# Sputtering target for cuprous oxide films, 3 inch cathodes

**Who needs it and why**
- Laboratories and pilot lines coat wafers and glass with copper(I) oxide, a p-type semiconductor, for solar cells, sensors and thin-film transistors.
- They need a consumable target disc that gives this film in the magnetron cathodes they already own.

**What it must fit**
- Round seat, 76.4 to 77.2 mm bore, with a flat water-cooled plate at the bottom. The user lays soft contact foil or paste on the plate.
- Clamp ring, concentric with the seat, 70.2 to 74.2 mm bore.
- Height above the foil, including any backing: 3.18 or 6.35 mm, each ±0.2 mm. Every cathode can be set for either.

**Use**
- 80 W continuous at 13.56 MHz, water up to 25 °C. Power may be raised slowly.
- Argon plasma, sometimes with a little oxygen. Users have a hand-set oxygen bleed and no closed-loop gas control.
- Chambers are pumped to 1e-6 mbar before each run.
- Discs may wait six months in a store room.

**Targets**
- At least 30 g sputtered away before the target is changed.
- No more than 0.2% foreign elements in the material that is sputtered.
- No cracking at full power.

**Business**
- 300 a year, mostly sold singly.
- Factory cost aim: 250 euros each, packed.

**Maker**
- A small technical-ceramics workshop.
- Finishing can take at most 0.5 mm off any face of a blank.

**Design reasoning**

**What the film and the cathode ask**

The cathode settles the outline: a round seat, a cooled plate below, a ring above. Four things remain open: what the target is made of, how thick it is, whether it carries a backing plate, and how a small workshop makes a sound one 300 times a year.

The material comes first. A plain copper disc would be the cheapest target, and it carries heat far better than any oxide. To get copper(I) oxide from it, though, the user must feed oxygen and hold it in the narrow range between films with free copper and films of CuO. With a hand-set bleed and no closed loop, that range will drift during a run. If the disc is already Cu2O, argon carries most of the composition across and the bleed only trims it. The oxide conducts poorly, but the supply is radio frequency, so that is no obstacle. I choose Cu2O of 99.9% purity, without binder or dopant. That leaves at most 0.1% foreign matter against the 0.2% allowed.

**Thickness: life against heat**

The seat allows 3.18 or 6.35 mm. A magnetron wears a ring-shaped groove, and the disc must come out before the groove breaks through to the foil. I estimate that 20 to 30% of the mass is used by then.

- At 3.18 mm, a 76.2 mm disc has 45.6 cm² × 0.318 cm × 6.0 g/cm³ = 87 g. Even at 30% use that gives 26 g, short of the 30 g target.
- At 6.35 mm it has 174 g. At only 20% use that gives 35 g.

The alternative is a copper backing plate with the oxide soldered on by indium. The plate would spread heat and hold a cracked disc together. But the backing counts in the height: half copper and half oxide at 6.35 mm brings me back to about 87 g and the same short life. It also adds a copper part, indium and a bonding operation to a 250 euro cost. I leave it out. The target is one bare disc, 6.35 mm thick, with a single material from face to back.

The price of that thickness is heat. The narrowest ring leaves a circle of 70.2 mm open to the plasma, or 38.7 cm², so 80 W gives 2.07 W/cm². Taking a conductivity of 5 W/(m K), the drop through the disc is 20,700 W/m² × 0.00635 m / 5 = 26 K on average. Under the groove I allow three times that, about 79 K. On 25 °C water this comes to about 104 °C plus the drop across the foil, so I set 150 °C as the working limit. The same sum at 100 W gives about 123 °C before the foil, so I rate the disc at 100 W, to be confirmed on a cathode. The thin disc would halve the drop, but it fails on life.

**Rim, ring and edge**

I make the diameter 76.2 mm, to be ground within ±0.1 mm. The smallest seat then leaves 0.2 mm of play at nominal size and 0.1 mm at worst. With an expansion of 5e-6 per K, which I take as a high figure for this oxide, heating from 20 to 150 °C grows the disc by 76.3 × 130 × 5e-6 = 0.05 mm. It stays free even in a seat that remains cold.

The widest clamp ring overlaps a centred disc by (76.2 − 74.2) / 2 = 1.0 mm. A sharp ceramic edge chips in grinding and handling, so both edges get a chamfer, but every tenth of it comes off the band the ring presses on. With 0.3 mm at 45 degrees, 0.7 mm of flat remains. The bad case is the smallest disc, 76.1 mm, pushed against one side of a 77.2 mm seat under that same ring. The overlap on the far side is then 38.05 − 0.55 − 37.1 = 0.40 mm, of which 0.10 mm is flat. A 0.4 mm chamfer would leave none. So 0.3 mm it is.

There are no screw holes, steps or grooves. The ring presses straight through the disc into the plate, so the clamping only compresses the ceramic as long as the back is flat. A bowed back would turn the clamping into bending and open a gap that carries almost no heat in vacuum. I ask for a back flat within 0.02 mm and a face parallel to it within 0.05 mm.

**Getting dense oxide without turning it into something else**

Cold pressing and firing without pressure needs the simplest tools. The blank shrinks in every direction as it fires, however, and tends to keep pores. Pores hold gas, which slows pumping to 1e-6 mbar and spits during sputtering. Hot air is also wrong for this powder, because it turns Cu2O into CuO.

I therefore hot-press in vacuum. The die fixes the diameter while the punches close the pores. 300 a year is six runs a week over 50 weeks. In five days that leaves 20 h a run, so one graphite die set pressing one disc at a time is enough if it also runs overnight and a run, cooling included, stays within that and no blank is scrapped. The die bore is 77.2 mm, leaving 0.5 mm a side on the rim. At 40 MPa the press must give 40 × 4,681 mm² = 187 kN. A charge of 206 g makes a blank about 7.3 mm thick, so each face also has just under 0.5 mm to lose. My starting cycle is 800 °C, well below melting at about 1,235 °C, with cooling under vacuum.

Bare graphite would reduce the skin to copper, and I estimate that more than 1 mm a side would then have to come off. The workshop can take 0.5 mm. So the die is lined with alumina, and the first blanks must show that the stock cleans up.

The process wants a plain cylinder of even thickness, which is what the cathode wants too. Diamond grinding follows: the back first, then the face, then the rim and both chamfers in one holding. Two open planes and a straight rim let the wheels run out freely. The back and face are lapped last. Nothing is glazed, painted or marked, since any of that would end up in the film. An ultrasonic wash removes grinding dust, which would start arcs, and vacuum drying follows.

**From bench to cathode**

There is nothing to assemble and nothing bought except powder and packing. The finished disc is measured and weighed. Its volume is 28.9 cm³, so a fully dense one weighs 174 g, and weight over measured volume shows any porosity. It then goes into two sealed vacuum bags and a foam-lined box, because damp air slowly blackens the skin to CuO.

The user lays the foil, lowers the disc into the seat, centres it, tightens the ring lightly and crosswise, fits the shield, starts the water and pumps down. Some minutes of sputtering behind a shutter clean the face before the first film.

**Check against the brief**

- Seat of 76.4 to 77.2 mm: met, with at least 0.1 mm of play cold.
- Clamp ring of 70.2 to 74.2 mm: met only with the disc centred, when even the smallest one keeps 0.65 mm of flat under the widest ring. Pushed aside in the widest seat it keeps only 0.10 mm, which a slightly large chamfer would use up, so users with a wide seat and a wide ring must centre the disc before tightening.
- Height: met, 6.35 ±0.1 mm against ±0.2 mm.
- 30 g sputtered away: 35 g expected at 20% use; to be tested, since the groove depends on each cathode's magnets.
- 80 W without cracking: to be tested. The conductivity is an estimate, and a bare disc has no plate to hold it if it cracks. Power should change by no more than 0.5 to 1 W/cm² a minute.
- Foreign elements: 0.1% at most by specification; to be tested on pressed material.
- Film from argon with a hand-set bleed: to be tested.
- 1e-6 mbar: to be tested. Full density, bare surfaces and the absence of pockets serve it.
- Six months in store: to be tested in the sealed bags.
- 0.5 mm finishing limit: to be tested. The nominal blank stays within it, but a disc ground to the low end of its tolerances, 76.1 by 6.25 mm, would lose 0.55 mm at the rim and 0.54 mm a face. Grinding of a nominal blank must therefore stop at 76.2 by 6.35 mm or slightly above, which is still within tolerance, and the first pieces must show that they come out of the die true to size and that the lining keeps the altered skin thinner than the layer ground off.
- 300 a year: to be tested. One die set pressing single blanks keeps up only if a run, cooling included, takes no more than 20 h and no blank is scrapped; each reject needs a weekend run.
- 250 euros: not costed. The single material, the missing backing plate and the blank pressed close to size serve it.

One more trade-off: the two sides look alike, so the packing must say which is the flatter back.

design.py (build123d, millimetres) builds the pieces and their assembly, and ends with product, the parts list, where each made piece names the folder of its shop programs. Its other words: bodies: what moves as one, the first standing still; order: each copy with the way it comes from, and how far; part_of: the larger machine; yearly: how many are made in a year; spec: the ratings, loads, sizes and flows of such a product.

FILE: design.py
from build123d import *


DIAMETER = 76.2
THICKNESS = 6.35  # standard 1/4 inch target, from the cooled plate to the clamp ring
EDGE_BREAK = 0.3  # 45 degrees on both edges, against chipping

COMPOUND = "Cu2O 99.9%"  # what the disc is pressed from: cuprous oxide without binder or dopant
DENSITY = 6.0  # g/cm3, of Cu2O
SHOP_GRADE = "ceramic ZnO varistor"


def make_target_disc():
    """One solid ceramic body, bare and ground all over; its top is the sputtered face."""
    with BuildPart() as disc:
        with BuildSketch():  # the back, plain and flat to pass heat into the cathode
            Circle(DIAMETER / 2)
        extrude(amount=THICKNESS)
        chamfer(disc.edges().filter_by(GeomType.CIRCLE), EDGE_BREAK)
    return disc.part


if __name__ == "__main__":
    assembly = Compound(children=[
        Location((0, 0, 0)) * make_target_disc(),  # Target disc-1
    ])

product = {
    "name": "Cuprous oxide sputtering target disc",
    "yearly": 300,
    "part_of": "magnetron sputtering cathode",
    "pieces": {
        "Target disc": {
            "folder": "target_disc",
            "compound": COMPOUND,
            "material": SHOP_GRADE,
            "finish": "#6a425a ceramic",  # the bare oxide's own colour
        },
    },
    "bodies": {"target": ["Target disc-1"]},
    "order": [{"put": ["Target disc-1"]}],
    "spec": {
        "size": [DIAMETER, DIAMETER, THICKNESS],
        "compound": COMPOUND,
        "grams": round(make_target_disc().volume * DENSITY / 1000),
        "mates": [["Target disc-1", f"target {DIAMETER}"]],
        "vacuum": ["Target disc-1"],
        "mbar": 1e-6,
        "meets": ["Ar plasma", "O2 plasma"],
        "range_c": [20, 150],
        "watts": 100,  # RF, clamped on a water-cooled plate with foil or paste between
    },
}
